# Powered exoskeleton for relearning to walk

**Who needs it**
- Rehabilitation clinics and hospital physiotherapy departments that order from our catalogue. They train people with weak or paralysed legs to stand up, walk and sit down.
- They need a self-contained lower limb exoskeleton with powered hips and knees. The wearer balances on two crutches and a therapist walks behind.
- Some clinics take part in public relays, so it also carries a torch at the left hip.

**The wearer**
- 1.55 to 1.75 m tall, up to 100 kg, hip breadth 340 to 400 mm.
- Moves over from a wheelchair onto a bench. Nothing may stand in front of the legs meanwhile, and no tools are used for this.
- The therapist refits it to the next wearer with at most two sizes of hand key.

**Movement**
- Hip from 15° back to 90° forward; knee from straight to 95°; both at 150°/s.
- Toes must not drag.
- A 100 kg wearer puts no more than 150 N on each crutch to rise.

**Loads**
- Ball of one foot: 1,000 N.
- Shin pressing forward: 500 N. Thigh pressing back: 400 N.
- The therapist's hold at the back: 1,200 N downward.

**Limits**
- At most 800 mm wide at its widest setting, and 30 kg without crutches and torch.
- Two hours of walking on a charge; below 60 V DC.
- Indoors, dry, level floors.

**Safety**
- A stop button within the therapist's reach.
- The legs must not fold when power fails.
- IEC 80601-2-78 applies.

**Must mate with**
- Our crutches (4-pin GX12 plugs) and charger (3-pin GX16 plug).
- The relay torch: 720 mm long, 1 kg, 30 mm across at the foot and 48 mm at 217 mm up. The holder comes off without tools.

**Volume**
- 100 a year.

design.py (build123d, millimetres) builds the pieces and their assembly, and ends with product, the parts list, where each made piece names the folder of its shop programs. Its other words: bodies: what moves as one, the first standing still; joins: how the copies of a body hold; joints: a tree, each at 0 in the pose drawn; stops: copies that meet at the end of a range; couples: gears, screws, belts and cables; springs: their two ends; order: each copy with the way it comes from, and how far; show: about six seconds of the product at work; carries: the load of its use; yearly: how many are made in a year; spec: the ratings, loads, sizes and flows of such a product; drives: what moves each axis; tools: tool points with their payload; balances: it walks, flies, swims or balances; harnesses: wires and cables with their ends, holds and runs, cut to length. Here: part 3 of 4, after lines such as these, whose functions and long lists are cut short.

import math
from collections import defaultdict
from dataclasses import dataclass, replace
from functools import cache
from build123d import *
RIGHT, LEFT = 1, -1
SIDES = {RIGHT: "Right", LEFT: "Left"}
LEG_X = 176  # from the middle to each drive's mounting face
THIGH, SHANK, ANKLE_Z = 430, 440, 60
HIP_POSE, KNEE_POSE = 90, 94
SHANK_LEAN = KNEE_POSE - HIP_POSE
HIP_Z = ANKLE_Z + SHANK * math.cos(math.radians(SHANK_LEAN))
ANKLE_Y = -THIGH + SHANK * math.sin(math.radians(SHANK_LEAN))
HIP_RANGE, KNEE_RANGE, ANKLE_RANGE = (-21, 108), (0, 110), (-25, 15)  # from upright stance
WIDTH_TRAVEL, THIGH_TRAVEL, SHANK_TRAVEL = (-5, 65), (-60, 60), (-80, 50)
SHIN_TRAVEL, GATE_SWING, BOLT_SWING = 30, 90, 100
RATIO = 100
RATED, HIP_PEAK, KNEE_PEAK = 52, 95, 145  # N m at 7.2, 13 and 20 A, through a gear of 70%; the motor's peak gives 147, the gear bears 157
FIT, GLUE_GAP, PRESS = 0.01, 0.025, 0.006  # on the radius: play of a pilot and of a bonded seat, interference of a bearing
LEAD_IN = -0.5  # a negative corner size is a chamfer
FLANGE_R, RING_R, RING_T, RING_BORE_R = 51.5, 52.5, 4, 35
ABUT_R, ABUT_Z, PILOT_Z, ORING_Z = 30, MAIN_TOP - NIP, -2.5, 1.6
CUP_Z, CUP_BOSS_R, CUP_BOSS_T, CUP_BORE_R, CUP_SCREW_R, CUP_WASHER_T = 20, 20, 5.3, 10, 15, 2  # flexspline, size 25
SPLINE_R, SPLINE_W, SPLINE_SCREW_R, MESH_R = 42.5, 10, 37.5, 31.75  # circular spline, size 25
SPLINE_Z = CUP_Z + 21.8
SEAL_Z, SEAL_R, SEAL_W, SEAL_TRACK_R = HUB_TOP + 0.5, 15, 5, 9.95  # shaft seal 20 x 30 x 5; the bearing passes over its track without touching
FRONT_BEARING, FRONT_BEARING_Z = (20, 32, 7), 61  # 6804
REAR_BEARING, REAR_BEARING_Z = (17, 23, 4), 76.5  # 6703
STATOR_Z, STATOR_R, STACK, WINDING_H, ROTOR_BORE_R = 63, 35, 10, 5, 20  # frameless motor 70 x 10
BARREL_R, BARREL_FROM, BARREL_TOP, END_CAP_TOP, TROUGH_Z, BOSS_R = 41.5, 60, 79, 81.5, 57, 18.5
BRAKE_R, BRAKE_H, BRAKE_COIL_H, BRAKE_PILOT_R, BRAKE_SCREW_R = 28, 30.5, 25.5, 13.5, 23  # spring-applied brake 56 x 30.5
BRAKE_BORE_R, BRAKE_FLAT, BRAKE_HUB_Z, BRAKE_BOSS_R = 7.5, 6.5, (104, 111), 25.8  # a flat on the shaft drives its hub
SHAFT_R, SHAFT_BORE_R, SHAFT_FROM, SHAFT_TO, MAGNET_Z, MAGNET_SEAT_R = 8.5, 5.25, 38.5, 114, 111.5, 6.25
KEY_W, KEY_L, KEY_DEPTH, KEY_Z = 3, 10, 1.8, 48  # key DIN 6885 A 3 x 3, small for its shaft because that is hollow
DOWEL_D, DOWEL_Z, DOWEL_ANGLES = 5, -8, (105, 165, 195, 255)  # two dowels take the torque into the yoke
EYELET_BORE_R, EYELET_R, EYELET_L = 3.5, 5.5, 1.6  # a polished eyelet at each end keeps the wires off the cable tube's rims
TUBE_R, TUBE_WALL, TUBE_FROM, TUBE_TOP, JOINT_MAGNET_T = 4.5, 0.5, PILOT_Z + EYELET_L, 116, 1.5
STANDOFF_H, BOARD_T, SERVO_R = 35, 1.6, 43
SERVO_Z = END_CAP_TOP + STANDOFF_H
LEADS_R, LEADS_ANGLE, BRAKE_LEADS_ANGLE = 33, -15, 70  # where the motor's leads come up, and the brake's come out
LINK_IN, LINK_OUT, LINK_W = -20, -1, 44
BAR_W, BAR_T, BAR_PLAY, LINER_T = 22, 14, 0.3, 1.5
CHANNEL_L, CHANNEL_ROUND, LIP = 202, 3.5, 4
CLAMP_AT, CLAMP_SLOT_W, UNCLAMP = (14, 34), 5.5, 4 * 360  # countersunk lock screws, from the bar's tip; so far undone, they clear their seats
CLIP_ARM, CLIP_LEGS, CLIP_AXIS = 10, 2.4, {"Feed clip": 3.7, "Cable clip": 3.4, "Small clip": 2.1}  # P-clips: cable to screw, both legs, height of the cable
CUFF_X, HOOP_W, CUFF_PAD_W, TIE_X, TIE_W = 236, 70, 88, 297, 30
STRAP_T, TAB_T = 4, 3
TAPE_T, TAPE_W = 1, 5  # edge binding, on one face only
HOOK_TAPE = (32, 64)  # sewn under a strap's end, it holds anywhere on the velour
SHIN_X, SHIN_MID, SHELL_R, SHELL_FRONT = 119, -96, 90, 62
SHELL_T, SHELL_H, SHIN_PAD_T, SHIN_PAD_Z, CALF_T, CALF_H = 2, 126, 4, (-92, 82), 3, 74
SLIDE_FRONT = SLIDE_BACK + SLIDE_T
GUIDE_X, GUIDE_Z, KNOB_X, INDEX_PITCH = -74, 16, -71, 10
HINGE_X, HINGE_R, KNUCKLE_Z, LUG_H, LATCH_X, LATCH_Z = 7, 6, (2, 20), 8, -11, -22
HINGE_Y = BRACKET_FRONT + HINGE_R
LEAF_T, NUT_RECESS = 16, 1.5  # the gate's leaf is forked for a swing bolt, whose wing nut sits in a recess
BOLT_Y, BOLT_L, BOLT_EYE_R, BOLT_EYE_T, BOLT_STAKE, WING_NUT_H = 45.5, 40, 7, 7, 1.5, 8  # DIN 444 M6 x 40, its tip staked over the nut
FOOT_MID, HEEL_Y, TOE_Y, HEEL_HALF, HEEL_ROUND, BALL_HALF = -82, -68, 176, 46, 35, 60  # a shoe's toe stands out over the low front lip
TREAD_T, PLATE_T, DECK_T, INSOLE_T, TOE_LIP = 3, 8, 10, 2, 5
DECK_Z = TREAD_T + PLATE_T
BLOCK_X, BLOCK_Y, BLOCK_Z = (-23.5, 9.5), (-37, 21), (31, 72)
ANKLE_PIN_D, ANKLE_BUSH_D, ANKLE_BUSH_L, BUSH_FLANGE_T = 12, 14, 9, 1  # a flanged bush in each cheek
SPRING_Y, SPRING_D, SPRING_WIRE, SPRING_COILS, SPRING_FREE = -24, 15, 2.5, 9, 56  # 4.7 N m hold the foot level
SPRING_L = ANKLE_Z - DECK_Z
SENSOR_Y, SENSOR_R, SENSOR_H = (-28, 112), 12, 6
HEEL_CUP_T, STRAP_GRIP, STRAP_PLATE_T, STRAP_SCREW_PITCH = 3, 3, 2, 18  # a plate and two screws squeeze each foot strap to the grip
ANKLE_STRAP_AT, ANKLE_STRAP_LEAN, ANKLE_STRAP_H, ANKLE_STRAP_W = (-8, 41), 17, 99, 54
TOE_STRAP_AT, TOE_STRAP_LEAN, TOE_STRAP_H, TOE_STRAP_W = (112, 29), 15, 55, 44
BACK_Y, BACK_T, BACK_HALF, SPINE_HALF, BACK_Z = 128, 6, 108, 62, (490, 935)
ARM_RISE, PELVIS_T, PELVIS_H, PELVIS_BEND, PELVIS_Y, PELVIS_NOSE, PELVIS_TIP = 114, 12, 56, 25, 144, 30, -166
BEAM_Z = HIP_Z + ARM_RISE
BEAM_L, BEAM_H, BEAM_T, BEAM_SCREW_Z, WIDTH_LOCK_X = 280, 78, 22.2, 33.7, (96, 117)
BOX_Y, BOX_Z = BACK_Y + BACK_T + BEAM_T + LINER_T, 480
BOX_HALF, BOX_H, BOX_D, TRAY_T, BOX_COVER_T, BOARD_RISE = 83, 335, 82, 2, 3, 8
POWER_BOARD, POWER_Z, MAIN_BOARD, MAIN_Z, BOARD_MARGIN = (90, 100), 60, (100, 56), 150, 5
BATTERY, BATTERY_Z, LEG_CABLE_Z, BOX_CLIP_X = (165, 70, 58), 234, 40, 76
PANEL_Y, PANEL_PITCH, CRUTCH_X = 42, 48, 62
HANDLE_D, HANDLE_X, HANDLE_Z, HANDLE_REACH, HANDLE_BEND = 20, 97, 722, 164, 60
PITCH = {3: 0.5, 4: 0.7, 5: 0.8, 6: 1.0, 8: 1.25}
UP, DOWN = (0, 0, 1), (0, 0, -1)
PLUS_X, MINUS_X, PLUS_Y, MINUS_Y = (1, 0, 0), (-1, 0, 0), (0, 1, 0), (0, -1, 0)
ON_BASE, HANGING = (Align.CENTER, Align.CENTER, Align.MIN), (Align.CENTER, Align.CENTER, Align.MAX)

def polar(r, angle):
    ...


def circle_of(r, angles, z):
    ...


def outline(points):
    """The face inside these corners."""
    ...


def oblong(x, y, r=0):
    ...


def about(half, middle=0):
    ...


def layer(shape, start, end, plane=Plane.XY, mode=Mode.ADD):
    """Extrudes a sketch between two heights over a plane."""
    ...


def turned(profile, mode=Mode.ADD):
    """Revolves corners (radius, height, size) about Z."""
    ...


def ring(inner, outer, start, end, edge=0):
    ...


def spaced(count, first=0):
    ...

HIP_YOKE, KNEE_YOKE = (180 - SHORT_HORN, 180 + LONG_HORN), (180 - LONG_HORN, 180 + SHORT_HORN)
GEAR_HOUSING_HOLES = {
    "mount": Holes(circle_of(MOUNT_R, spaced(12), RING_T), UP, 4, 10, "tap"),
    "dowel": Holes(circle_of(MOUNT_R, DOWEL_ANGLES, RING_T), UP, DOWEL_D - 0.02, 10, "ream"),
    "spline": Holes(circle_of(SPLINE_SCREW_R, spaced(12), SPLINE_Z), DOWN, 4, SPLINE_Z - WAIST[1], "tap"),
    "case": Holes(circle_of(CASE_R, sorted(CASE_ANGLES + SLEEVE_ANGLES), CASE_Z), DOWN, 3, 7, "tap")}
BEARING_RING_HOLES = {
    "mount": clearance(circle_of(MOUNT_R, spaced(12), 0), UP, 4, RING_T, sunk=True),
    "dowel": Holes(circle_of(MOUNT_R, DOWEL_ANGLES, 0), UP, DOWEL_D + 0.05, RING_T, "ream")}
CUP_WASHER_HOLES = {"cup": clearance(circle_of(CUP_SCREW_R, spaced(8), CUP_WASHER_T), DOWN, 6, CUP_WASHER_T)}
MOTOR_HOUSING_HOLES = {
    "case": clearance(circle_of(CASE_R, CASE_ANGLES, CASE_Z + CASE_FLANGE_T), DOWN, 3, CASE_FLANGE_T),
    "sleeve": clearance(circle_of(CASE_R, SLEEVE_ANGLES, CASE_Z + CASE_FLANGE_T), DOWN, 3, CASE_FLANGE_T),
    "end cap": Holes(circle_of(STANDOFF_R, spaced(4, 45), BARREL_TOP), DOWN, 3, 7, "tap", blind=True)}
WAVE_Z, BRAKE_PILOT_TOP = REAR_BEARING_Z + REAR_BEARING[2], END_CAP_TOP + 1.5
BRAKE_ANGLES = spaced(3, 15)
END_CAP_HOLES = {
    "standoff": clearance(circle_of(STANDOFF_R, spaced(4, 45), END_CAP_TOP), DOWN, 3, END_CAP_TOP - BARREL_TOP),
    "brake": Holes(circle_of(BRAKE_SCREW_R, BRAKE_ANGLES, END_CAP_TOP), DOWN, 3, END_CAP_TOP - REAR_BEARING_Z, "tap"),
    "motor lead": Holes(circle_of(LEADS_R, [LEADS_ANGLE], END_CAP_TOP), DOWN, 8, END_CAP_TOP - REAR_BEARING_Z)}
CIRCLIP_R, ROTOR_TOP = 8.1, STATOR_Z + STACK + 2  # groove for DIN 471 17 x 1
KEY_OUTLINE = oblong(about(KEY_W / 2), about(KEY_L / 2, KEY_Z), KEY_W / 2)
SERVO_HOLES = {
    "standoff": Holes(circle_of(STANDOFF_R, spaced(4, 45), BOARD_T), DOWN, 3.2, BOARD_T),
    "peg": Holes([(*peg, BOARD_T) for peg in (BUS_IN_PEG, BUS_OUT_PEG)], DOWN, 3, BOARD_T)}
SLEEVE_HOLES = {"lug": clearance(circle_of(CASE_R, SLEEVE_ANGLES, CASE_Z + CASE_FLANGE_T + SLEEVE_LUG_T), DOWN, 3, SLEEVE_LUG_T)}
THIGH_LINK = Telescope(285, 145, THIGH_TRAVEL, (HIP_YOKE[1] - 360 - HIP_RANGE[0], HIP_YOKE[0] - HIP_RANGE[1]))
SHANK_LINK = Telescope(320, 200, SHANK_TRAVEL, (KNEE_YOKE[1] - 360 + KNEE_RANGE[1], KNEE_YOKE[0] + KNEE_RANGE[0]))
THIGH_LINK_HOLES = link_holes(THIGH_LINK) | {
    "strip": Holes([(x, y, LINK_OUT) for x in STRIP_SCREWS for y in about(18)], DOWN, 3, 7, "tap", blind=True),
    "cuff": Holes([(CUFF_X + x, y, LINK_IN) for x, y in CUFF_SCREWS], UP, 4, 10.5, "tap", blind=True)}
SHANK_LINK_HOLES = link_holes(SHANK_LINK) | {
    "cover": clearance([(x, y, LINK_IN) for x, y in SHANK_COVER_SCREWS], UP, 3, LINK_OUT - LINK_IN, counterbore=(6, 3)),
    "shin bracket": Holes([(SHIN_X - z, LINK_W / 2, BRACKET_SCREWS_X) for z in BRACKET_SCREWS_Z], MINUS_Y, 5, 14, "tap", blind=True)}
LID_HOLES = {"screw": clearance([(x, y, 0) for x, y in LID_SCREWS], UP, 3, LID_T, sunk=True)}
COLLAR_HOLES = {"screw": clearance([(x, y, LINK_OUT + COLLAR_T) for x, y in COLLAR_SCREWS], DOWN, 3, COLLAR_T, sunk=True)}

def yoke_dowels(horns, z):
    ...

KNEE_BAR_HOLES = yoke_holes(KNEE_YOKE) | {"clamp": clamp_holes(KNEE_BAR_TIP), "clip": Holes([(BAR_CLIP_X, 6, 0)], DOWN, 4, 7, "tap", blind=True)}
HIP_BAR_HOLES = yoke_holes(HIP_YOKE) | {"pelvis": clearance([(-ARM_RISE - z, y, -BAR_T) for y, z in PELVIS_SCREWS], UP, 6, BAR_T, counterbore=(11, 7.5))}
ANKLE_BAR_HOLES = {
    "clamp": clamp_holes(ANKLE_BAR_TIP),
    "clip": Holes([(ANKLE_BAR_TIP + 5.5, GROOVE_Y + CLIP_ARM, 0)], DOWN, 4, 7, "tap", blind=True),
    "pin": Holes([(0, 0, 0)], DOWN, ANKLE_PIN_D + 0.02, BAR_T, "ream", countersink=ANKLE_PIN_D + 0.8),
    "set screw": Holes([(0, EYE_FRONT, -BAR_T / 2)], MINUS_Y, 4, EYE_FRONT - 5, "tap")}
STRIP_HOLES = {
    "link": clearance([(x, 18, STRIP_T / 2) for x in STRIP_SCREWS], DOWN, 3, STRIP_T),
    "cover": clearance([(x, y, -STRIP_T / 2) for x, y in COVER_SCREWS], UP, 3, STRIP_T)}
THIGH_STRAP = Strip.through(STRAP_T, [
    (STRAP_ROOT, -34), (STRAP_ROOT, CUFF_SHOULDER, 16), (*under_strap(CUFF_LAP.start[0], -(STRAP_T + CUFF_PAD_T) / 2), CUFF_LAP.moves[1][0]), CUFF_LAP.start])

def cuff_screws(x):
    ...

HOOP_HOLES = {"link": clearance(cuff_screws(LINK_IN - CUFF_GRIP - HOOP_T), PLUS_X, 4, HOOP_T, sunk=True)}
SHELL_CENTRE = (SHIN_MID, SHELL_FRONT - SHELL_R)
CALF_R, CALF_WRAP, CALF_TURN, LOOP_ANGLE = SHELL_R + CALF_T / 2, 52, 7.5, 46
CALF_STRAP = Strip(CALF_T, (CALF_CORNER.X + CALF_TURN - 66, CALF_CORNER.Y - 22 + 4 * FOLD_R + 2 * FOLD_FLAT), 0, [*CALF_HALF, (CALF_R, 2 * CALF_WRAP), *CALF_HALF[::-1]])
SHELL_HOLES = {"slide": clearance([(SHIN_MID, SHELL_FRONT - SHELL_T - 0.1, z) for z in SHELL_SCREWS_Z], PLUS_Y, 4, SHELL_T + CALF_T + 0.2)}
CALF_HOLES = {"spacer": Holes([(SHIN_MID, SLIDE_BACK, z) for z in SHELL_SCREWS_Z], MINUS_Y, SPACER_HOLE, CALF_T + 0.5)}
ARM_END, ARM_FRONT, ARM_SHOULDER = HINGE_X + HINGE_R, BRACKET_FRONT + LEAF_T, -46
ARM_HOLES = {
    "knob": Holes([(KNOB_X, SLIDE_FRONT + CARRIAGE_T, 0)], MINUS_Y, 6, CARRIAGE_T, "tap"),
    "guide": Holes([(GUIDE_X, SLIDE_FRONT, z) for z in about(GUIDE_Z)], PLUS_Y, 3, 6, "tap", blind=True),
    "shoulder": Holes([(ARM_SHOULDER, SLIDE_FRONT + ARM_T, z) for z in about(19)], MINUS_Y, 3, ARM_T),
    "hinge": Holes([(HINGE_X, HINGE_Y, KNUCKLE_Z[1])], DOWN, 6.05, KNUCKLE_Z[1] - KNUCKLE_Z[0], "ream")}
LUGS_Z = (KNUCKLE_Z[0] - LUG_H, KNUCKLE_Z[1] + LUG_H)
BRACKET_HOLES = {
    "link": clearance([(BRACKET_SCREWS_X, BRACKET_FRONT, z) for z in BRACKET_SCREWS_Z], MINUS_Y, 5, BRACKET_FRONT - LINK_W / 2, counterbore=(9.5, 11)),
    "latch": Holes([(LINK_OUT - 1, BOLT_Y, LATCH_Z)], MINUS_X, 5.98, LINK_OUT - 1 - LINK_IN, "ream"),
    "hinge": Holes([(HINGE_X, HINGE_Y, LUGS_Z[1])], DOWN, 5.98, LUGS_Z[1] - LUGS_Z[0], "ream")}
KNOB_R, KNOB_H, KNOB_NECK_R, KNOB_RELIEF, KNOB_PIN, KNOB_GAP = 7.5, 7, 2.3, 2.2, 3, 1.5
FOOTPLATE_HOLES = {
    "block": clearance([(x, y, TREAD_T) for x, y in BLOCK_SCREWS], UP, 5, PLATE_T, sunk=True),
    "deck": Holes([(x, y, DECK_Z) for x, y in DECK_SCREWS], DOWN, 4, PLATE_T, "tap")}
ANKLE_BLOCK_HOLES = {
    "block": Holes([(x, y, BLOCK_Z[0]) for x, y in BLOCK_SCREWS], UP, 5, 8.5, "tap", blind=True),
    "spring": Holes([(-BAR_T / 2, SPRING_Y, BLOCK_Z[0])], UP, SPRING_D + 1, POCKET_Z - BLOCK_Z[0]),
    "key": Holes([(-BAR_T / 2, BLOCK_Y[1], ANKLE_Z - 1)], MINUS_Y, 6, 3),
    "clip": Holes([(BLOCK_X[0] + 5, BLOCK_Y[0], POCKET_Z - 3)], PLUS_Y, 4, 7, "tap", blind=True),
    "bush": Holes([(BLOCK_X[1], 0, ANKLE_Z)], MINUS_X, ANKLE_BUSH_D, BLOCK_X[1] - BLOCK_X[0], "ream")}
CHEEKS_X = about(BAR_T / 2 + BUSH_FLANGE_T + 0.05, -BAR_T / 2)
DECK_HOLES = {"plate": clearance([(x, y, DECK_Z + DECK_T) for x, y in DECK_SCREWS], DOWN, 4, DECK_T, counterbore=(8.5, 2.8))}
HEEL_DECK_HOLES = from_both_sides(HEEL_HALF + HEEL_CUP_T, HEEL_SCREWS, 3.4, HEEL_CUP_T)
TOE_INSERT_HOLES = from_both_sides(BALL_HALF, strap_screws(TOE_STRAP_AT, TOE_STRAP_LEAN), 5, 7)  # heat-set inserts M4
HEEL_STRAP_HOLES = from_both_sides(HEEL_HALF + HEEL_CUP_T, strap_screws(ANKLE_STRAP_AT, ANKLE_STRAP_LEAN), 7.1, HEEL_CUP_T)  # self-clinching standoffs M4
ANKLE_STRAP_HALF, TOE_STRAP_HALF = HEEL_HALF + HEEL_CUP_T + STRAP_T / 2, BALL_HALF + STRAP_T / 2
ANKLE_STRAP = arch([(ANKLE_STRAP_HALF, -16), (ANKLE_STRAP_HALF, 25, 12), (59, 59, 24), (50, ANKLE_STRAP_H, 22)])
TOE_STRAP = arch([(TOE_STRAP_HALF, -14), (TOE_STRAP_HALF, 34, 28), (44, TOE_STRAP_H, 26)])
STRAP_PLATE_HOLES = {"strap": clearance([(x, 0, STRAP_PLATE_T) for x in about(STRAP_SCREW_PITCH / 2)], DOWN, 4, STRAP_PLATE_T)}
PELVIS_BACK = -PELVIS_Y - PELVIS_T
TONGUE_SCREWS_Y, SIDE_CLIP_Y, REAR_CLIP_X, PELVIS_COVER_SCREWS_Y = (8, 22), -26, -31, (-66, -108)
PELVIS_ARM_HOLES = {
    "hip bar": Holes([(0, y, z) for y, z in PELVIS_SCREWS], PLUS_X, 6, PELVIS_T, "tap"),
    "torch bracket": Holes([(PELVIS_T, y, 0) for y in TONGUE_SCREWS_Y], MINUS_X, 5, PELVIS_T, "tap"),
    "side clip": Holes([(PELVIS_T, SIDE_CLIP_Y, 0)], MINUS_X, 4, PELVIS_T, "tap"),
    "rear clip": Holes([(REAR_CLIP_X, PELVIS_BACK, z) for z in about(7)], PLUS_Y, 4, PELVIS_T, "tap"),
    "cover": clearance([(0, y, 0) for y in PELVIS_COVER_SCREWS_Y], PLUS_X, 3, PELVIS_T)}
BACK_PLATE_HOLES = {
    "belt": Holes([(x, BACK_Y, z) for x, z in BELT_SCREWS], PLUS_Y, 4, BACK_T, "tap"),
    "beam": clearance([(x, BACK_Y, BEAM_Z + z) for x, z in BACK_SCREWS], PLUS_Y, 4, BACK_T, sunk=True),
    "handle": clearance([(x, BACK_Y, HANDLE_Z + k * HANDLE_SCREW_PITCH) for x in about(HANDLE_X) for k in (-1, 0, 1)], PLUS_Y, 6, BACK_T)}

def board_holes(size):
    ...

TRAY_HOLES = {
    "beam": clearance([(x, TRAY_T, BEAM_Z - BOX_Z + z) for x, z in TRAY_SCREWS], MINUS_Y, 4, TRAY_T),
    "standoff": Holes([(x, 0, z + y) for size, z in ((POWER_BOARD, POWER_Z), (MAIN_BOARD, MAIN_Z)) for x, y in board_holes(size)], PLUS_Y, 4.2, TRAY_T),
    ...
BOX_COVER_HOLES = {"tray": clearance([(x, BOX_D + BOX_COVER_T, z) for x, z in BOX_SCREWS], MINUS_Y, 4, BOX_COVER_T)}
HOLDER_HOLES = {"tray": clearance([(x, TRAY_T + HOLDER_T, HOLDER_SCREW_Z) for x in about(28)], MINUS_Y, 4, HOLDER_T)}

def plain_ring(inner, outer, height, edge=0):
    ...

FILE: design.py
def make_windings():
    with BuildPart() as windings:
        for z in (-WINDING_H, STACK):
            turned(ring(26.8, STATOR_R - 2, z, z + WINDING_H, -1))
        with Locations((0, 0, -WINDING_H), (0, 0, STACK + WINDING_H)):
            with PolarLocations(STATOR_R - 5, 18, LEADS_ANGLE + 10):
                Box(9, 1, 7, mode=Mode.SUBTRACT)
        with Locations((*polar(LEADS_R - 0.5, LEADS_ANGLE), STACK + 1)):  # the leads come out of the potting here
            Cylinder(2.3, WINDING_H - 1, align=ON_BASE)
    return windings.part


def make_rotor():
    with BuildPart() as rotor:
        turned(ring(ROTOR_BORE_R, 24.9, -2, STACK + 2, -0.4))
        with PolarLocations(24.9, 20):
            Box(5, 0.5, 3 * STACK, mode=Mode.SUBTRACT)
    return rotor.part


BRAKE_DISC_R, BRAKE_DISC_Z = 19, (27.3, 29.3)


def make_brake():
    """Coil, springs, armature and pressure plate; without current they clamp the disc."""
    with BuildPart() as brake:
        turned([(BRAKE_PILOT_R, 0, -0.3), (BRAKE_R, 0, -0.3), (BRAKE_R, BRAKE_H, -0.3), (12, BRAKE_H), (12, 2), (BRAKE_PILOT_R, 2)])
        turned(ring(0, BRAKE_DISC_R + 0.5, BRAKE_DISC_Z[0] - 0.05, BRAKE_DISC_Z[1] + 0.05), Mode.SUBTRACT)
        for angle in BRAKE_ANGLES:
            layer(Rot(0, 0, angle) * oblong((BRAKE_SCREW_R - 3, BRAKE_R + 5), about(3), 3), BRAKE_COIL_H, BRAKE_H, mode=Mode.SUBTRACT)
        with Locations(*circle_of(BRAKE_SCREW_R, BRAKE_ANGLES, 0)):
            Hole(1.7)
    return brake.part


def make_brake_disc():
    (low, high), hub = (z - END_CAP_TOP for z in BRAKE_HUB_Z), 10.5
    with BuildPart() as disc:
        turned([(BRAKE_BORE_R, low), (hub, low), (hub, BRAKE_DISC_Z[0]), *((BRAKE_DISC_R, z) for z in BRAKE_DISC_Z), (hub, BRAKE_DISC_Z[1]), (hub, high), (BRAKE_BORE_R, high)])
        layer(oblong(about(4), (BRAKE_FLAT + GLUE_GAP, BRAKE_BORE_R + 1)), low, high)
    return disc.part


def make_wire_eyelet():
    with BuildPart() as eyelet:
        turned([(EYELET_BORE_R, -EYELET_L, 0.5), (EYELET_R - 0.05, -EYELET_L, -0.3), (EYELET_R - 0.05, 0), (7, 0), (7, 1.5, 1), (EYELET_BORE_R, 1.5, 2.4)])
    return eyelet.part


def make_shaft_seal():
    lip = SEAL_TRACK_R
    with BuildPart() as seal:
        turned([(SEAL_R + 0.1, 0), (SEAL_R + 0.1, SEAL_W, LEAD_IN), (lip + 1, SEAL_W), (lip, 1.8), (lip, 1.2), (lip + 1.5, 0.6), (lip + 2, SEAL_W - 1.2), (SEAL_R - 1.2, SEAL_W - 1.2), (SEAL_R - 1.2, 0)])
    return seal.part


def make_tube_seal():
    """A V-ring whose lip runs on the end of the motor shaft, and keeps the gear's grease out of its bore."""
    bore, rim, lip = TUBE_R - 0.4, TUBE_R + 3, 0.5
    with BuildPart() as seal:
        turned([(bore, -4.5), (rim, -4.5), (rim, -2), (bore + 1.5, -1.7), (rim, -0.5), (rim, lip), (rim - 0.8, lip), (bore, -1.1)])
    return seal.part


def make_motor_magnet():
    """Its poles match the rotor's. They lie outside the motor's sensor, and their field dies away before the joint's."""
    with BuildPart() as wheel:
        turned([(MAGNET_SEAT_R + GLUE_GAP, 0, -0.3), (9, 0), (9, 1), (22, 1), (22, 2.5), (17, 2.5), (17, 2), (9, 2), (9, 2.5), (MAGNET_SEAT_R + GLUE_GAP, 2.5)])
    return wheel.part


def make_output_seal():
    with BuildPart() as seal:
        Torus(RING_BORE_R - 0.7, 0.75)
    return seal.part


def make_key():
    with BuildPart() as key:
        layer(KEY_OUTLINE, KEY_DEPTH - SHAFT_R - KEY_W, KEY_DEPTH - SHAFT_R, Plane.XZ)
    return key.part


def make_circlip():
    with BuildPart() as clip:
        with BuildSketch():
            with Locations((0, 0.45)):
                Circle(CIRCLIP_R + 1.85)
            add(oblong(about(5), (-CIRCLIP_R - 3.4, 0), 1))
            Circle(CIRCLIP_R, mode=Mode.SUBTRACT)
            add(oblong(about(1.65), (-15, 0)), mode=Mode.SUBTRACT)
            with Locations(*((x, -9.6) for x in about(3.35))):
                Circle(0.85, mode=Mode.SUBTRACT)
        extrude(amount=1)
    return clip.part


def screw(d, length, head, key, top):
    """A screw with its head's corners, and a hexagon socket in the face at top."""
    with BuildPart() as part:
        turned([(0, -length), (d / 2, -length, -0.11 * d), *head, (0, top)])
        with BuildSketch(Plane.XY.offset(top)):
            RegularPolygon(key / 2, 6, major_radius=False)
        extrude(amount=-0.4 * d, mode=Mode.SUBTRACT)
    return part.part


def cap_screw(d, length):
    r, key = {3: (2.75, 2.5), 4: (3.5, 3), 5: (4.25, 4), 6: (5, 5), 8: (6.5, 6)}[d]
    return screw(d, length, [(d / 2, 0), (r, 0), (r, d, -0.1 * d)], key, d)


def make_spline_screw():
    return screw(4, 20, [(2, 0), (3.5, 0), (3.5, 2.8, -0.4)], 2.5, 2.8)


def button_screw(d, length):
    r, key = {3: (2.85, 2), 4: (3.8, 2.5), 6: (5.25, 4)}[d]
    return screw(d, length, [(d / 2, 0), (r, 0), (r, 0.1 * d), (0.8 * r, 0.37 * d), (0.46 * r, 0.55 * d)], key, 0.55 * d)


def sunk_screw(d, length):
    return screw(d, length, [(d / 2, -0.62 * d), (1.12 * d, 0)], d / 2 + 0.5, 0)


def tapping_screw(d, length):
    with BuildPart() as part:
        turned([(0, -length), (0.1 * d, -length), (d / 2, 0.8 * d - length), (d / 2, 0), (0.95 * d, 0), (0.95 * d, 0.48 * d), (0.62 * d, 0.83 * d), (0, 0.83 * d)])
        with Locations(Pos(0, 0, 0.83 * d), Pos(0, 0, 0.83 * d) * Rot(0, 0, 90)):
            Box(d, 0.22 * d, d, mode=Mode.SUBTRACT)
    return part.part


def make_set_screw():
    return screw(4, 8, [(2, 0)], 2, 0)


def make_guide_screw():
    return screw(3, 5, [(1.5, 0), (2, 0), (2, 3.1), (3.5, 3.1), (3.5, 5.6, -0.3)], 2, 5.6)


def make_thumb_screw():
    with BuildPart() as part:
        turned([(0, -10), (2.5, -10, LEAD_IN), (2.5, 0), (5, 0), (5, 7.5), (10, 7.5, LEAD_IN), (10, 11.5, LEAD_IN), (0, 11.5)])
    return part.part


def make_swing_bolt():
    neck = BOLT_L - BOLT_STAKE
    with BuildPart() as bolt:
        turned([(0, 0), (3, 0), (3, neck), (3.5, neck), (3.5, BOLT_L, LEAD_IN), (0, BOLT_L)])
        Cylinder(BOLT_EYE_R, BOLT_EYE_T, rotation=(90, 0, 0))
        Cylinder(3.03, BOLT_EYE_T, rotation=(90, 0, 0), mode=Mode.SUBTRACT)
    return bolt.part


def make_wing_nut():
    with BuildPart() as nut:
        turned([(3, 0), (5.5, 0), (5, WING_NUT_H), (3, WING_NUT_H)])
        for side in SIDES:
            layer(outline([(side * 4, 3), (side * 15, 12, 4), (side * 15, 19, 4), (side * 7, 19, 3), (side * 4, WING_NUT_H)]), -1.5, 1.5, Plane.XZ)
    return nut.part


def dowel(d, length):
    with BuildPart() as pin:
        turned([(0, 0), (d / 2, 0, -0.1 * d), (d / 2, length, -0.1 * d), (0, length)])
    return pin.part


def make_ankle_bush():
    bore, seat, end = ANKLE_PIN_D / 2 + 0.02, ANKLE_BUSH_D / 2 + 0.015, BUSH_FLANGE_T - ANKLE_BUSH_L
    with BuildPart() as bush:
        turned([(bore, end), (seat, end, -0.3), (seat, 0), (10, 0), (10, BUSH_FLANGE_T), (bore, BUSH_FLANGE_T, LEAD_IN)])
    return bush.part


def make_board_standoff():
    with BuildPart() as standoff:
        with BuildSketch():
            RegularPolygon(2.5, 6, major_radius=False)
        extrude(amount=STANDOFF_H)
        Cylinder(1.5, 8, align=HANGING)
        with Locations((0, 0, STANDOFF_H)):
            Cylinder(1.5, 5.2, align=HANGING, mode=Mode.SUBTRACT)
    return standoff.part


def make_clinch_nut():
    with BuildPart() as nut:
        turned([(2, -0.9), (2.7, -0.9), (2.7, 0), (3.95, 0), (3.95, 2), (2, 2)])
    return nut.part


def heat_set_insert(d):
    with BuildPart() as insert:
        turned(ring(d / 2, d / 2 + 0.5, -6, 0))
    return insert.part


def make_lead_grommet():
    with BuildPart() as grommet:
        turned([(2.8, -2.5), (4.1, -2.5, LEAD_IN), (4.1, 0), (4.8, 0), (4.8, 1.2, 0.5), (2.8, 1.2, 0.5)])
    return grommet.part


def p_clip(piece):
    """The screw stands at the origin; the wires run along Y."""
    axis = CLIP_AXIS[piece]
    with BuildPart() as clip:
        layer(oblong((-CLIP_ARM, 5), about(5), 1), 0, CLIP_LEGS)
        with Locations(Plane((-CLIP_ARM, 0, axis), z_dir=PLUS_Y)):
            Cylinder(axis, 10)
            Cylinder(axis - CLIP_LEGS / 2, 10, mode=Mode.SUBTRACT)
        Hole(2.2)
    return clip.part


def make_ankle_spring():
    return plain_ring(SPRING_D - 2 * SPRING_WIRE, SPRING_D, SPRING_L)


def make_sole_sensor():
    with BuildPart() as sensor:
        turned([(0, 0), (SENSOR_R, 0), (SENSOR_R, SENSOR_H - 1, LEAD_IN), (4, SENSOR_H - 1), (4, SENSOR_H), (0, SENSOR_H)])
    return sensor.part


def make_battery():
    with BuildPart() as pack:
        Box(*BATTERY, align=(Align.CENTER, Align.MIN, Align.MIN))
        fillet(pack.edges().filter_by(Axis.X), 5)
    return pack.part


def make_stop_button():
    with BuildPart() as body:
        turned([(0, -9.5), (8, -9.5), (8, 0), (10, 0), (10, 5, 1.2), (6.7, 5), (6.7, 0), (0, 0)])
        layer(oblong(about(5.5), about(5.5), 1), -28, -9.5)
        with Locations(*((x, 0, -28) for x in about(3.5))):
            Box(0.5, 2.8, 6, align=HANGING)
    return body.part


def make_stop_head():
    with BuildPart() as head:
        turned([(0, 4), (6.6, 4), (6.6, 13), (15, 13, 1.5), (15, 27, 7), (0, 27)])
    return head.part


def panel_nut(d, across, height):
    with BuildPart() as nut:
        with BuildSketch():
            RegularPolygon(across / 2, 6, major_radius=False)
            Circle(d / 2, mode=Mode.SUBTRACT)
        extrude(amount=height)
    return nut.part


CRUTCH_PINS_R, CRUTCH_PINS_Z = 2.7, 10


def make_crutch_socket():
    with BuildPart() as socket:
        turned([(0, -1), (4.6, -1), (4.6, -9.5), (6, -9.5, -0.4), (6, 0), (7.5, 0), (7.5, 2), (5.5, 2), (5.5, 6.5), (0, 6.5)])
        with Locations(*circle_of(CRUTCH_PINS_R, spaced(4, 45), CRUTCH_PINS_Z)):
            Cylinder(0.6, 17, align=HANGING)
    return socket.part


def make_charge_socket():
    with BuildPart() as socket:
        turned([(0, -13), (8, -13), (8, 0), (9.5, 0), (9.5, 2), (8, 2), (8, 7), (6.6, 7), (6.6, -3), (0, -3)])
        with Locations((0, 0, -17.5)):
            with PolarLocations(3.8, 3):
                Cylinder(1, 22, align=ON_BASE)
    return socket.part


def make_power_switch():
    with BuildPart() as switch:
        Box(21, 15, 2, align=ON_BASE)
        Box(19, 12.7, 11, align=HANGING)
        layer(outline([(-8.3, 2), (8.3, 2), (8.3, 5.1), (-8.3, 3.1)]), -5, 5, Plane.XZ)
        with Locations(*((x, 0, -11) for x in about(3.5))):
            Box(0.8, 4.8, 6.1, align=HANGING)
    return switch.part


def wire_loop(width, t):
    half = t / 2 + 0.9
    with BuildPart() as loop:
        with BuildLine(Plane.YZ) as path:
            FilletPolyline(*((y * half, z * (width / 2 + 1.5)) for y, z in ((1, -1), (1, 1), (-1, 1), (-1, -1))), radius=1.5, close=True)
        with BuildSketch():
            with Locations((0, half)):
                Circle(0.8)
        sweep(path=path.line)
    return loop.part


# ================================================================ where each copy goes, in the order of assembly
PLACES, BODIES, JOINS, ORDER = defaultdict(list), defaultdict(list), [], []
JOINTS, STOPS, COUPLES, DRIVES, SPRINGS = [], [], [], [], []


@dataclass
class Station:
    """A frame in which pieces are fitted, the body that they join, and the steps that record it."""
    frame: Location
    body: str
    steps: list

    def point(self, *at):
        return [round(v, 3) for v in (self.frame * Pos(*at)).position]

    def way(self, *along):
        return [round(v, 6) for v in (self.frame * Pos(*along)).position - self.frame.position]

    def put(self, piece, at=Location(), way=UP, travel=40, body=None, together=False, **more):
        """Fits one copy or a list of them, in a step of their own or together with the last."""
        names = []
        for place in at if isinstance(at, list) else [at]:
            PLACES[piece].append(self.frame * place)
            names.append(f"{piece}-{len(PLACES[piece])}")
        BODIES[body or self.body] += names
        if together:
            self.steps[-1]["put"] += names
        else:
            self.steps.append({"put": list(names), **(more or ({"from": self.way(*way), "travel": travel} if self.steps else {}))})
        return names if isinstance(at, list) else names[0]

    def screws(self, piece, heads, travel=30, body=None):
        return self.put(piece, heads, tuple(Plane(heads[0]).z_dir), travel, body)

    def aside(self):
        return replace(self, steps=[])

    def mount(self, name, group, way, travel):
        self.steps += [{"group": name, "steps": group.steps}, {"put": ["@" + name], "from": self.way(*way), "travel": travel}]

    def across(self, x):
        """The frame of cuffs and feet, x down the link."""
        return replace(self, frame=self.frame * Plane((x, 0, 0), x_dir=UP, z_dir=MINUS_X).location)


def leg_station(side, y, z, swing, body):
    down = (0, -math.sin(math.radians(swing)), -math.cos(math.radians(swing)))
    return Station(Plane((-side * LEG_X, y, z), x_dir=down, z_dir=(-side, 0, 0)).location, f"{SIDES[side].lower()} {body}", ORDER)


def leg_stations(side):
    """Hip case, thigh, knee case, shank, ankle bar and foot."""
    return (leg_station(side, 0, HIP_Z, 0, "pelvis arm"), leg_station(side, 0, HIP_Z, HIP_POSE, "thigh"),
            leg_station(side, -THIGH, HIP_Z, HIP_POSE, "lower thigh"), leg_station(side, -THIGH, HIP_Z, -SHANK_LEAN, "shank"),
            leg_station(side, ANKLE_Y, ANKLE_Z, -SHANK_LEAN, "lower shank"), leg_station(side, ANKLE_Y, 0, 0, "foot").across(0))


def at_z(z):
    return Pos(0, 0, z)


def turned_over(side, z=0):
    """Puts a symmetrical piece of the right leg on either leg."""
    return at_z(z) * Rot(90 - 90 * side, 0, 0)


def other_half(side):
    """Makes either half of a belt or strap of the same piece."""
    return Rot(0, 90 - 90 * side, 0)


def turned_round(side, x):
    """Puts a piece that is symmetrical about x, and must stay upright, on either leg."""
    return Pos(x, 0, 0) * Rot(0, 0, 90 - 90 * side) * Pos(-x, 0, 0)


def join(a, b, how):
    JOINS.append([a, b, how])
    return a


def joint(name, kind, on, moves, at, axis, span=None, stops=(), **more):
    JOINTS.append({"name": name, "type": kind, "on": on, "moves": moves, "at": at, "axis": axis, **({"range": list(span)} if span else {}), **more})
    STOPS.extend({"joint": name, "at": end, "between": pair} for end, pair in zip(span or (), stops) if pair)


def bind(station, piece, strap, place, edges):
    """Sews a tape along these edges of a strap, measured from its middle."""
    for edge in edges:
        way = math.copysign(1, edge)
        join(station.put(piece, place * at_z(edge - way * TAPE_W / 2), tuple(Plane(place).z_dir * way), 30), strap, "sew")


def fit_clip(station, screw_at, normal, toward_screw, piece="Cable clip"):
    seat = Plane(screw_at, x_dir=toward_screw, z_dir=normal).location
    clip = station.put(piece, seat, normal, 15)
    station.screws("Button screw M4x8", [seat * at_z(CLIP_LEGS)], 15)
    return clip

def build_drive(name, case, link, horns, axis, peak):
    """One drive, built on the bench; gives the copies that wires end on."""
    rotor_body = f"{name} rotor"
    drive = case.aside()
    output = replace(link, steps=drive.steps)
    gear_housing = drive.put("Gear housing")

    hub = link.aside()
    flange = hub.put("Output flange")
    join(hub.put("Wire eyelet", at_z(PILOT_Z) * Rot(180, 0, 0), DOWN, 10), flange, "glue")
    tube = join(hub.put("Cable tube", travel=40), flange, "glue")
    join(hub.put("Joint bearing inner ring", at_z(RING_T), DOWN), flange, "press")
    hub.put("Joint bearing outer ring", at_z(RING_T), body=case.body, together=True)
    drive.mount(f"{name} output", hub, DOWN, 100)
    drive.put("Bearing ring", way=DOWN)
    drive.screws("Sunk screw M4x12", [head for head, angle in zip(BEARING_RING_HOLES["mount"].heads(), spaced(12)) if not horns[0] < angle < horns[1]])
    for pin in drive.put("Yoke dowel", [Pos(at) for at in yoke_dowels(horns, DOWEL_Z)], DOWN, 20):
        join(pin, gear_housing, "press")
    seal = link.aside()
    seal.put("Seal ring")
    seal.put("Output seal", at_z(ORING_Z), travel=10)
    drive.mount(f"{name} seal", seal, DOWN, 20)
    flexspline = output.put("Flexspline", at_z(CUP_Z), travel=100)
    washer = at_z(CUP_Z + CUP_BOSS_T)
    output.put("Cup washer", washer, travel=100)
    output.screws("Cap screw M6x16", [washer * head for head in CUP_WASHER_HOLES["cup"].heads()], 50)
    join(output.put("Tube seal", at_z(SHAFT_FROM), travel=90), tube, "press")
    drive.put("Circular spline", at_z(SPLINE_Z), travel=80)
    drive.screws("Spline screw", GEAR_HOUSING_HOLES["spline"].heads(grip=SPLINE_W))

    motor = case.aside()
    housing = motor.put("Motor housing")
    join(motor.put("Shaft seal", at_z(SEAL_Z), DOWN), housing, "press")
    stator = join(motor.put("Stator", at_z(STATOR_Z)), housing, "glue")
    windings = motor.put("Windings", at_z(STATOR_Z), together=True)
    spindle = replace(case, body=rotor_body, steps=[])
    shaft = spindle.put("Motor shaft")
    rotor = join(spindle.put("Rotor", at_z(STATOR_Z), DOWN, 50), shaft, "glue")
    join(spindle.put("Front bearing inner ring", at_z(FRONT_BEARING_Z), DOWN), shaft, "press")
    join(spindle.put("Front bearing outer ring", at_z(FRONT_BEARING_Z), body=case.body, together=True), housing, "glue")
    join(spindle.put("Rear bearing inner ring", at_z(REAR_BEARING_Z)), shaft, "press")
    spindle.put("Rear bearing outer ring", at_z(REAR_BEARING_Z), body=case.body, together=True)
    motor.mount(rotor_body, spindle, UP, 60)
    motor.put("Wave spring", at_z(WAVE_Z))
    end_cap = motor.put("End cap")
    join(motor.screws("Lead grommet", END_CAP_HOLES["motor lead"].heads(), 10)[0], end_cap, "press")
    motor.screws("Board standoff", END_CAP_HOLES["standoff"].heads())
    brake = motor.put("Brake", at_z(END_CAP_TOP))
    join(motor.put("Brake disc", at_z(END_CAP_TOP), body=rotor_body, together=True), shaft, "glue")
    motor.screws("Cap screw M3x30", END_CAP_HOLES["brake"].heads(grip=BRAKE_COIL_H), 45)
    join(motor.put("Motor magnet", at_z(MAGNET_Z), body=rotor_body), shaft, "glue")
    motor.put("Key", way=PLUS_Y, travel=6, body=rotor_body)
    generator = motor.put("Wave generator", at_z(SPLINE_Z), DOWN, body=rotor_body)
    join(motor.put("Circlip", at_z(SPLINE_Z - 1), DOWN, 10, body=rotor_body), shaft, "snap")
    drive.mount(f"{name} motor", motor, UP, 90)
    drive.screws("Cap screw M3x10", MOTOR_HOUSING_HOLES["case"].heads(), 50)
    join(output.put("Joint magnet", at_z(TUBE_TOP - JOINT_MAGNET_T)), tube, "glue")
    board = drive.put("Servo board", at_z(SERVO_Z))
    drive.screws("Button screw M3x6", [at_z(SERVO_Z) * head for head in SERVO_HOLES["standoff"].heads()])
    join(drive.put("Wire eyelet", at_z(SERVO_Z + BOARD_T), travel=15), board, "glue")

    joint(rotor_body, "hinge", case.body, rotor_body, case.point(0, 0, STATOR_Z), axis)
    COUPLES.append({"follows": rotor_body, "drive": name, "ratio": -RATIO, "between": [generator, flexspline], "unit": True})
    DRIVES.append({"joint": name, "by": [stator, rotor], "rated": RATED, "peak": peak, "speed": 178, "brake": True})
    case.mount(f"{name} drive", drive, UP, 130)
    return {"board": board, "windings": windings, "brake": brake}


def fit_telescope(side, name, upper, lower, link, link_piece, link_table, bar_piece, bar_table):
    outer = upper.put(link_piece, way=DOWN, travel=30)
    upper.screws("Cap screw M5x16", link_table["output"].heads())
    middle = link.end - (CHANNEL_L + LIP) / 2
    upper.put("Slide liner", [Pos(middle, y, (LINK_OUT - BAR_T - 0.2) / 2) * Rot(90, 0, 0) for y in about((BAR_W + LINER_T) / 2)])
    bar = lower.put(bar_piece)
    upper.put("Link collar", Pos(link.end, 0, 0))
    upper.screws("Sunk screw M3x10", [Pos(link.end, 0, 0) * head for head in COLLAR_HOLES["screw"].heads()])
    clamps, undone = [], {}
    for k, seat in enumerate(bar_table["clamp"].heads(side, -BAR_T - LINK_IN), 1):
        lock = f"{name} lock {k}"
        clamps += lower.screws("Sunk screw M5x16", [seat], body=lock)
        joint(lock, "screw", lower.body, lock, lower.point(*seat.position), lower.way(*DOWN), (0, 13 * 360), pitch=PITCH[5], comes_out=True)
        undone[lock] = UNCLAMP
    joint(name, "slide", upper.body, lower.body, upper.point(link.end, 0, -BAR_T / 2), upper.way(*PLUS_X), link.travel, [[clamp, outer] for clamp in clamps],
          holds_by=[bar, outer], after=OFF_THE_BENCH | undone)
    return outer, bar


def fit_foot_straps(side, shoe, cup, deck):
    for holes in HEEL_STRAP_HOLES.values():
        for standoff in shoe.put("Strap standoff", holes.heads(side, -HEEL_CUP_T), holes.along, 15):
            join(standoff, cup, "press")  # self-clinching
    for holes in TOE_INSERT_HOLES.values():
        for insert in shoe.screws("Insert M4", holes.heads(side), 10):
            join(insert, deck, "press")  # knurled, and melted in
        shoe.screws("Strap spacer", holes.heads(side), 10)
    for piece, strip, (y, z), lean, fastener in (("Ankle strap", ANKLE_STRAP, ANKLE_STRAP_AT, ANKLE_STRAP_LEAN, "Button screw M4x8"),
                                                 ("Toe strap", TOE_STRAP, TOE_STRAP_AT, TOE_STRAP_LEAN, "Button screw M4x10")):
        place, halves = Pos(FOOT_MID, side * y, z) * Rot(90 - side * lean, 0, 0), []
        for edge in SIDES:
            half = place * other_half(edge)
            halves.append(shoe.put(piece, half, (edge, 0, 0), 80))
            seat = half * Plane((strip.start[0] - STRAP_T / 2 + STRAP_GRIP, 0, 0), x_dir=UP, z_dir=PLUS_X).location
            shoe.screws("Strap plate", [seat], 10)
            shoe.screws(fastener, [seat * head for head in STRAP_PLATE_HOLES["strap"].heads()], 12)
            if piece == "Ankle strap":
                bind(shoe, "Ankle binding", halves[-1], half, about(ANKLE_STRAP_W / 2))
        if piece == "Toe strap":
            join(shoe.put("Toe loop", half * Pos(TOE_STRAP_HALF, 19) * Rot(0, 0, 90), in_place="threaded"), halves[1], "tie")  # a wire closed round the strap
        crown = place * Pos(8, strip.stations()[-1][0].Y + STRAP_T / 2, 0) * Rot(-90, 0, 0)
        hooks = join(shoe.put("Hook tape", crown * Rot(0, 0, 90)), halves[1], "sew")  # it hooks on the outer half
        tab = join(shoe.put("Strap tab", crown * at_z(TAPE_T)), hooks, "sew")
        join(shoe.put("Tab binding", crown * at_z(TAPE_T + TAB_T)), tab, "sew")


def fit_foot(side, ankle, foot, bar):
    hand = SIDES[side]
    shoe = foot.aside()
    plate = shoe.put(f"{hand} footplate")
    sensors = shoe.put("Sole sensor", [Pos(FOOT_MID, side * y, DECK_Z) for y in SENSOR_Y])
    for sensor in sensors:
        join(sensor, plate, "glue")
    deck = shoe.put(f"{hand} sole deck")
    shoe.screws("Button screw M4x12", DECK_HOLES["plate"].heads(side))
    join(shoe.put("Insole", turned_over(side, DECK_Z + DECK_T + INSOLE_T / 2)), deck, "glue")
    cup = shoe.put("Heel cup", turned_round(side, FOOT_MID))
    for holes in HEEL_DECK_HOLES.values():
        shoe.screws("Tapping screw 2.9x9.5", holes.heads(side), 12)
    fit_foot_straps(side, shoe, cup, deck)
    shoe.put("Foot bracket", turned_over(side, (DECK_Z + BLOCK_Z[0]) * (side == LEFT)), PLUS_X)
    fork = foot.aside()
    block = fork.put(f"{hand} ankle block")
    for x, inward in zip(CHEEKS_X, (1, -1)):
        seat = Plane((x, 0, ANKLE_Z), z_dir=(inward, 0, 0)).location
        join(fork.put("Ankle bush", seat, path=[fork.way(inward * ANKLE_BUSH_L, 0, 0), fork.way(0, 0, 30)]), block, "press")
    shoe.mount(f"{foot.body} fork", fork, PLUS_X, 40)
    shoe.screws("Sunk screw M5x35", FOOTPLATE_HOLES["block"].heads(side), 45)
    join(shoe.put("Tread", turned_over(side, TREAD_T / 2), DOWN), plate, "glue")
    clip = fit_clip(shoe, ANKLE_BLOCK_HOLES["clip"].hand(side).at[0], (0, -side, 0), MINUS_X, "Small clip")
    spring = shoe.put("Ankle spring", Pos(-BAR_T / 2, side * SPRING_Y, DECK_Z), travel=70)
    foot.mount(foot.body, shoe, DOWN, 40)
    foot.put("Ankle pin", Plane((BLOCK_X[0] + 0.5, 0, ANKLE_Z), z_dir=PLUS_X).location, PLUS_X, body=ankle.body)
    ankle.screws("Set screw", ANKLE_BAR_HOLES["set screw"].heads(side), 20)
    joint(f"{hand.lower()} ankle", "hinge", ankle.body, foot.body, ankle.point(0, 0, -BAR_T / 2), MINUS_X, [a - SHANK_LEAN for a in ANKLE_RANGE], [[block, bar]] * 2, after=OFF_THE_BENCH)
    SPRINGS.append({"copy": spring, "from": [foot.body, foot.point(-BAR_T / 2, side * SPRING_Y, DECK_Z)], "to": [ankle.body, foot.point(-BAR_T / 2, side * SPRING_Y, ANKLE_Z)]})
    return {"sensors": sensors, "plate": plate, "foot clip": clip}


def fit_shin_support(side, shank):
    hand, name = SIDES[side], SIDES[side].lower()
    shin = shank.across(SHIN_X)
    gate_body, pad_body, knob_body, bolt_body, latch_body = (f"{name} shin {part}" for part in ("gate", "pad", "lock", "bolt", "latch"))
    front, back, over = (0, side, 0), (0, -side, 0), turned_over(side)
    bracket = shin.put(f"{hand} shin bracket", way=front)
    shin.screws("Cap screw M5x35", BRACKET_HOLES["link"].heads(side), 50)
    gate = replace(shin, body=pad_body, steps=[])
    arm = gate.put(f"{hand} shin arm", body=gate_body)
    slide = gate.put("Shin slide", over, back)
    guides = gate.screws("Guide screw", ARM_HOLES["guide"].heads(side), body=gate_body)
    knob = gate.screws("Lock knob", ARM_HOLES["knob"].heads(side, KNOB_GAP), body=knob_body)[0]
    strap = gate.put("Calf strap", over, back)
    bind(gate, "Calf binding", strap, over, about(CALF_H / 2))
    join(gate.put("Hook tape", over * CALF_STRAP.seat(0, HOOK_TAPE[0] / 2 + 3, -1), travel=80), strap, "sew")
    gate.put("Shell spacer", CALF_HOLES["spacer"].heads(side, -CALF_T), back, 10)
    shell = gate.put("Shin shell", over, UP, 110)
    gate.screws("Button screw M4x10", SHELL_HOLES["slide"].heads(side), 15)
    padding, upright = gate.aside(), turned_round(side, SHIN_MID)
    pad = join(padding.put("Shin pad", upright), shell, "glue")
    join(padding.put("Shin cushion", upright, back), pad, "glue")
    gate.mount(pad_body, padding, UP, 170)
    join(gate.put("Shin binding", upright, in_place="threaded"), pad, "sew")  # sewn round the pad where it lies
    loop = over * Pos(*SHELL_CENTRE) * Rot(0, 0, LOOP_ANGLE) * Pos(0, CALF_R)
    join(gate.put("Strap loop", loop, in_place="threaded"), strap, "linked")
    shin.mount(gate_body, gate, front, 90)
    join(shin.put("Hinge pin", Pos(HINGE_X, side * HINGE_Y, LUGS_Z[0] + 1), DOWN), bracket, "press")
    eye, seat = (Plane((LATCH_X, side * y, LATCH_Z), x_dir=UP, z_dir=front).location for y in (BOLT_Y, ARM_FRONT - NUT_RECESS))
    bolt = shin.put("Swing bolt", eye, body=bolt_body, path=[shin.way(0, side * 2 * NUT_RECESS, 0), shin.way(0, 0, -30), shin.way(0, side * 60, 0)])
    nut = shin.put("Wing nut", seat, body=latch_body, together=True)
    join(shin.put("Latch pin", Plane((LINK_IN, side * BOLT_Y, LATCH_Z), z_dir=PLUS_X).location, PLUS_X), bracket, "press")
    unlatched = 360 * (BOLT_Y + BOLT_L - BOLT_STAKE - WING_NUT_H - ARM_FRONT + NUT_RECESS) / PITCH[6]
    joint(latch_body, "screw", bolt_body, latch_body, shin.point(*seat.position), shin.way(*front), (0, unlatched), [[nut, arm], [nut, bolt]], pitch=PITCH[6])
    joint(bolt_body, "hinge", shank.body, bolt_body, shin.point(*eye.position), shin.way(-side, 0, 0), (0, BOLT_SWING), after={latch_body: unlatched}, holds_by=[nut, arm])
    joint(gate_body, "hinge", shank.body, gate_body, shin.point(HINGE_X, side * HINGE_Y, KNUCKLE_Z[0]), shin.way(0, 0, -side), (0, GATE_SWING), [[arm, bracket]] * 2,
          after={latch_body: unlatched, bolt_body: BOLT_SWING}, holds_by=[nut, arm])
    joint(knob_body, "screw", gate_body, knob_body, shin.point(KNOB_X, side * SLIDE_FRONT, 0), shin.way(*front), (0, 4700), pitch=PITCH[6], comes_out=True)
    joint(pad_body, "slide", gate_body, pad_body, shin.point(GUIDE_X, side * SLIDE_FRONT, 0), shin.way(*MINUS_X), (0, SHIN_TRAVEL), [[slide, guides[0]]] * 2,
          after={knob_body: 1260, f"{name} hip width": WIDTH_TRAVEL[1]}, holds_by=[knob, slide])


def fit_thigh_cuff(side, thigh):
    hand, link, over = SIDES[side], thigh.across(CUFF_X), turned_over(side)
    cuff = link.aside()
    strap = cuff.put(f"{hand} thigh strap", over)
    bind(cuff, "Thigh binding", strap, over, about(CUFF_PAD_W / 2))
    join(cuff.screws("Seam tape", [over * THIGH_STRAP.seat(2, 60, -1)])[0], strap, "sew")
    for hooks in cuff.screws("Hook tape", [over * THIGH_STRAP.seat(4, along, 1) for along in about(HOOK_TAPE[0] / 2 + 0.5, THIGH_STRAP.moves[4] / 2)]):
        join(hooks, strap, "sew")
    pad = join(cuff.put("Cuff pad", over, travel=100), strap, "sew")  # at the link's side; the strap hooks on its other end
    bind(cuff, "Cuff binding", pad, over, about(CUFF_PAD_W / 2))
    cuff.put("Cuff spacer", [Plane(at, z_dir=MINUS_X).location for at in cuff_screws(LINK_IN)], PLUS_X, 10)
    cuff.put(f"{hand} cuff hoop", over, travel=100)
    link.mount(f"{hand.lower()} cuff", cuff, (0, side, 0), 170)
    link.screws("Sunk screw M4x16", HOOP_HOLES["link"].heads(side), 22)


def fit_leg(side):
    """Frame, drives and foot of one side; gives the copies that its wires need."""
    hand, name = SIDES[side], SIDES[side].lower()
    hip, thigh, knee, shank, ankle, foot = leg_stations(side)
    hip_bar = hip.put(f"{hand} hip bar", way=DOWN)
    hip.screws("Cap screw M6x16", HIP_BAR_HOLES["pelvis"].heads(side))
    found = {"hip": build_drive(f"{name} hip", hip, thigh, HIP_YOKE if side == RIGHT else KNEE_YOKE, MINUS_X, HIP_PEAK)}
    hip.screws("Cap screw M4x25", HIP_BAR_HOLES["yoke"].heads(side), 40)
    thigh_link, knee_bar = fit_telescope(side, f"{name} thigh length", thigh, knee, THIGH_LINK, f"{hand} thigh link", THIGH_LINK_HOLES, f"{hand} knee bar", KNEE_BAR_HOLES)
    found["knee"] = build_drive(f"{name} knee", knee, shank, KNEE_YOKE if side == RIGHT else HIP_YOKE, PLUS_X, KNEE_PEAK)
    knee.screws("Cap screw M4x25", KNEE_BAR_HOLES["yoke"].heads(side), 40)
    shank_link, ankle_bar = fit_telescope(side, f"{name} shank length", shank, ankle, SHANK_LINK, f"{hand} shank link", SHANK_LINK_HOLES, f"{hand} ankle bar", ANKLE_BAR_HOLES)
    joint(f"{name} hip", "hinge", hip.body, thigh.body, hip.point(0, 0, RING_T), MINUS_X, [a - HIP_POSE for a in HIP_RANGE], [[thigh_link, hip_bar]] * 2, after=OFF_THE_BENCH)
    joint(f"{name} knee", "hinge", knee.body, shank.body, knee.point(0, 0, RING_T), PLUS_X, [a - KNEE_POSE for a in KNEE_RANGE], [[shank_link, knee_bar]] * 2, after=OFF_THE_BENCH)
    found |= fit_foot(side, ankle, foot, ankle_bar) | {"ankle bar": ankle_bar}
    arm = hip.across(-ARM_RISE)
    found["rear clip"] = fit_clip(arm, PELVIS_ARM_HOLES["rear clip"].hand(side).at[0], (0, -side, 0), UP, "Feed clip")
    found["side clip"] = fit_clip(arm, (PELVIS_T, side * SIDE_CLIP_Y, 0), PLUS_X, UP, "Feed clip")
    found["link clip"] = fit_clip(thigh, THIGH_LINK_HOLES["clip"].hand(side).at[0], UP, (0, side, 0))
    found["bar clip"] = fit_clip(knee, KNEE_BAR_HOLES["clip"].hand(side).at[0], UP, (0, side, 0))
    found["shank clip"] = fit_clip(shank, SHANK_LINK_HOLES["clip"].hand(side).at[0], UP, (0, side, 0), "Small clip")
    found["ankle bar clip"] = fit_clip(ankle, ANKLE_BAR_HOLES["clip"].hand(side).at[0], UP, (0, side, 0), "Small clip")
    return found


def cover_leg(side):
    hand = SIDES[side]
    hip, thigh, knee, shank, _, _ = leg_stations(side)
    for link in (thigh, shank):
        link.put("Head lid", at_z(LINK_IN), DOWN)
        link.screws("Sunk screw M3x8", [at_z(LINK_IN) * head for head in LID_HOLES["screw"].heads()])
    thigh.put("Cover strip", [turned_over(edge) for edge in SIDES])
    thigh.screws("Button screw M3x8", [head for edge in SIDES for head in STRIP_HOLES["link"].heads(edge)])
    for case, piece in ((hip, "Hip sleeve"), (knee, f"{hand} knee sleeve")):
        sleeve = case.put(piece, travel=136)
        case.screws("Cap screw M3x14", SLEEVE_HOLES["lug"].heads(), 76)
        join(case.put("Drum cap"), sleeve, "snap")
    cover = thigh.put("Thigh cover", travel=136)
    thigh.screws("Tapping screw 2.9x9.5", [head for edge in SIDES for head in STRIP_HOLES["cover"].heads(edge)])
    shank.put(f"{hand} shank cover", travel=136)
    shank.screws("Tapping screw 2.9x25", SHANK_LINK_HOLES["cover"].heads(side))
    arm = hip.across(-ARM_RISE)
    arm.put(f"{hand} pelvis cover", way=PLUS_X, travel=80)
    arm.screws("Tapping screw 2.9x25", PELVIS_ARM_HOLES["cover"].heads(side))
    tie = join(thigh.across(TIE_X).put("Tie strap", turned_over(side), in_place="tied"), cover, "tie")  # wrapped round the cover
    join(thigh.across(TIE_X).put("Tie binding", turned_over(side), in_place="tied"), tie, "sew")


def fit_pelvis():
    PELVIS.put("Pelvis beam", Pos(0, BACK_Y + BACK_T, BEAM_Z))
    for side, hand in SIDES.items():
        station = leg_stations(side)[0].across(-ARM_RISE)
        arm = station.put("Pelvis arm", turned_over(side), PLUS_X, 150)
        seats = [Plane((-side * x, -PELVIS_BACK, BEAM_Z), z_dir=PLUS_Y).location for x in WIDTH_LOCK_X]
        washers = PELVIS.screws("Washer M8", seats)
        clamps = PELVIS.screws("Cap screw M8x22", [seat * at_z(1.6) for seat in seats])
        joint(f"{hand.lower()} hip width", "slide", PELVIS.body, station.body, (-side * WIDTH_LOCK_X[0], PELVIS_Y, BEAM_Z), (-side, 0, 0), WIDTH_TRAVEL,
              [[arm, clamp] for clamp in clamps[::-1]], holds_by=[washers[0], arm], after=OFF_THE_BENCH)
    PELVIS.put("Back plate", way=MINUS_Y)
    PELVIS.screws("Sunk screw M4x12", BACK_PLATE_HOLES["beam"].heads())


def fit_control_box():
    tray = BOX.aside()
    sheet = tray.put("Box tray")
    pressed = tray.put("Clinch standoff", [Plane(at, z_dir=PLUS_Y).location for at in TRAY_HOLES["standoff"].at], MINUS_Y, 15)
    pressed += tray.screws("Clinch nut", TRAY_HOLES["floor nut"].heads() + TRAY_HOLES["cover nut"].heads(), 10)
    for part in pressed:
        join(part, sheet, "press")  # self-clinching: the sheet flows into their undercut
    tray.put("Stop button", Pos(0, PANEL_Y, BOX_H))
    tray.put("Stop head", Pos(0, PANEL_Y, BOX_H), body="stop button", together=True)
    tray.put("Charge socket", Pos(PANEL_PITCH, PANEL_Y, BOX_H))
    tray.put("Panel nut", [Pos(x, y, z - TRAY_T - 3) for x, y, z in TRAY_HOLES["panel"].at], DOWN)
    tray.put("Crutch socket", [Pos(at) for at in TRAY_HOLES["crutch"].at])
    tray.put("Socket nut", [Pos(x, y, -2) for x, y, _ in TRAY_HOLES["crutch"].at], DOWN)
    join(tray.put("Power switch", Pos(-PANEL_PITCH, PANEL_Y, BOX_H)), sheet, "snap")
    PELVIS.put("Beam liner", Plane((0, BOX_Y, BEAM_Z), x_dir=PLUS_X, z_dir=MINUS_Y).location, PLUS_Y)
    BOX.mount("tray", tray, PLUS_Y, 40)
    BOX.screws("Button screw M4x12", TRAY_HOLES["beam"].heads())
    for piece, size, z in (("Power board", POWER_BOARD, POWER_Z), ("Main board", MAIN_BOARD, MAIN_Z)):
        place = Plane((0, BOARD_RISE, z), x_dir=MINUS_X, z_dir=PLUS_Y).location
        BOX.put(piece, place, path=[[0, 30, 0], [0, 0, 20], [0, 70, 0]])
        BOX.screws("Button screw M3x6", [place * Pos(x, y, BOARD_T) for x, y in board_holes(size)])
    battery = BOX.put("Battery", Pos(0, TRAY_T, BATTERY_Z - BATTERY[2] / 2), PLUS_Y, 90)
    brackets = [at_z(BATTERY_Z) * Rot(0, turn, 0) for turn in (0, 180)]
    for pad in BOX.put("Battery pad", [place * Pos(0, TRAY_T + BATTERY[1] / 2, BATTERY[2] / 2) for place in brackets], PLUS_Y, 90):
        join(pad, battery, "glue")
    BOX.put("Battery bracket", brackets, PLUS_Y, 90)
    BOX.screws("Button screw M4x8", [place * head for place in brackets for head in HOLDER_HOLES["tray"].heads()])
    joint("stop button", "slide", PELVIS.body, "stop button", BOX.point(0, PANEL_Y, BOX_H), DOWN, (0, 4))
    return {side: fit_clip(BOX, (-side * (BOX_CLIP_X - 2), TRAY_T, LEG_CABLE_Z - CLIP_ARM), PLUS_Y, DOWN, "Feed clip") for side in SIDES}


def close_back():
    BOX.put("Box cover", way=PLUS_Y, travel=100)
    BOX.screws("Button screw M4x8", BOX_COVER_HOLES["tray"].heads())
    for x in about(HANDLE_X):
        PELVIS.put("Handle foot", Plane((x, BACK_Y + BACK_T, HANDLE_Z), x_dir=UP, z_dir=PLUS_Y).location, (math.copysign(1, x), 0, 0))
    PELVIS.put("Handle", Pos(0, BACK_Y + BACK_T, HANDLE_Z), PLUS_Y, 120)
    PELVIS.screws("Button screw M6x16", BACK_PLATE_HOLES["handle"].heads())


def sew_on(station, cloth, pieces, place=Location()):
    """Sews these pieces from the front, each on the one before."""
    for piece in pieces:
        cloth = join(station.put(piece, place, MINUS_Y), cloth, "sew")
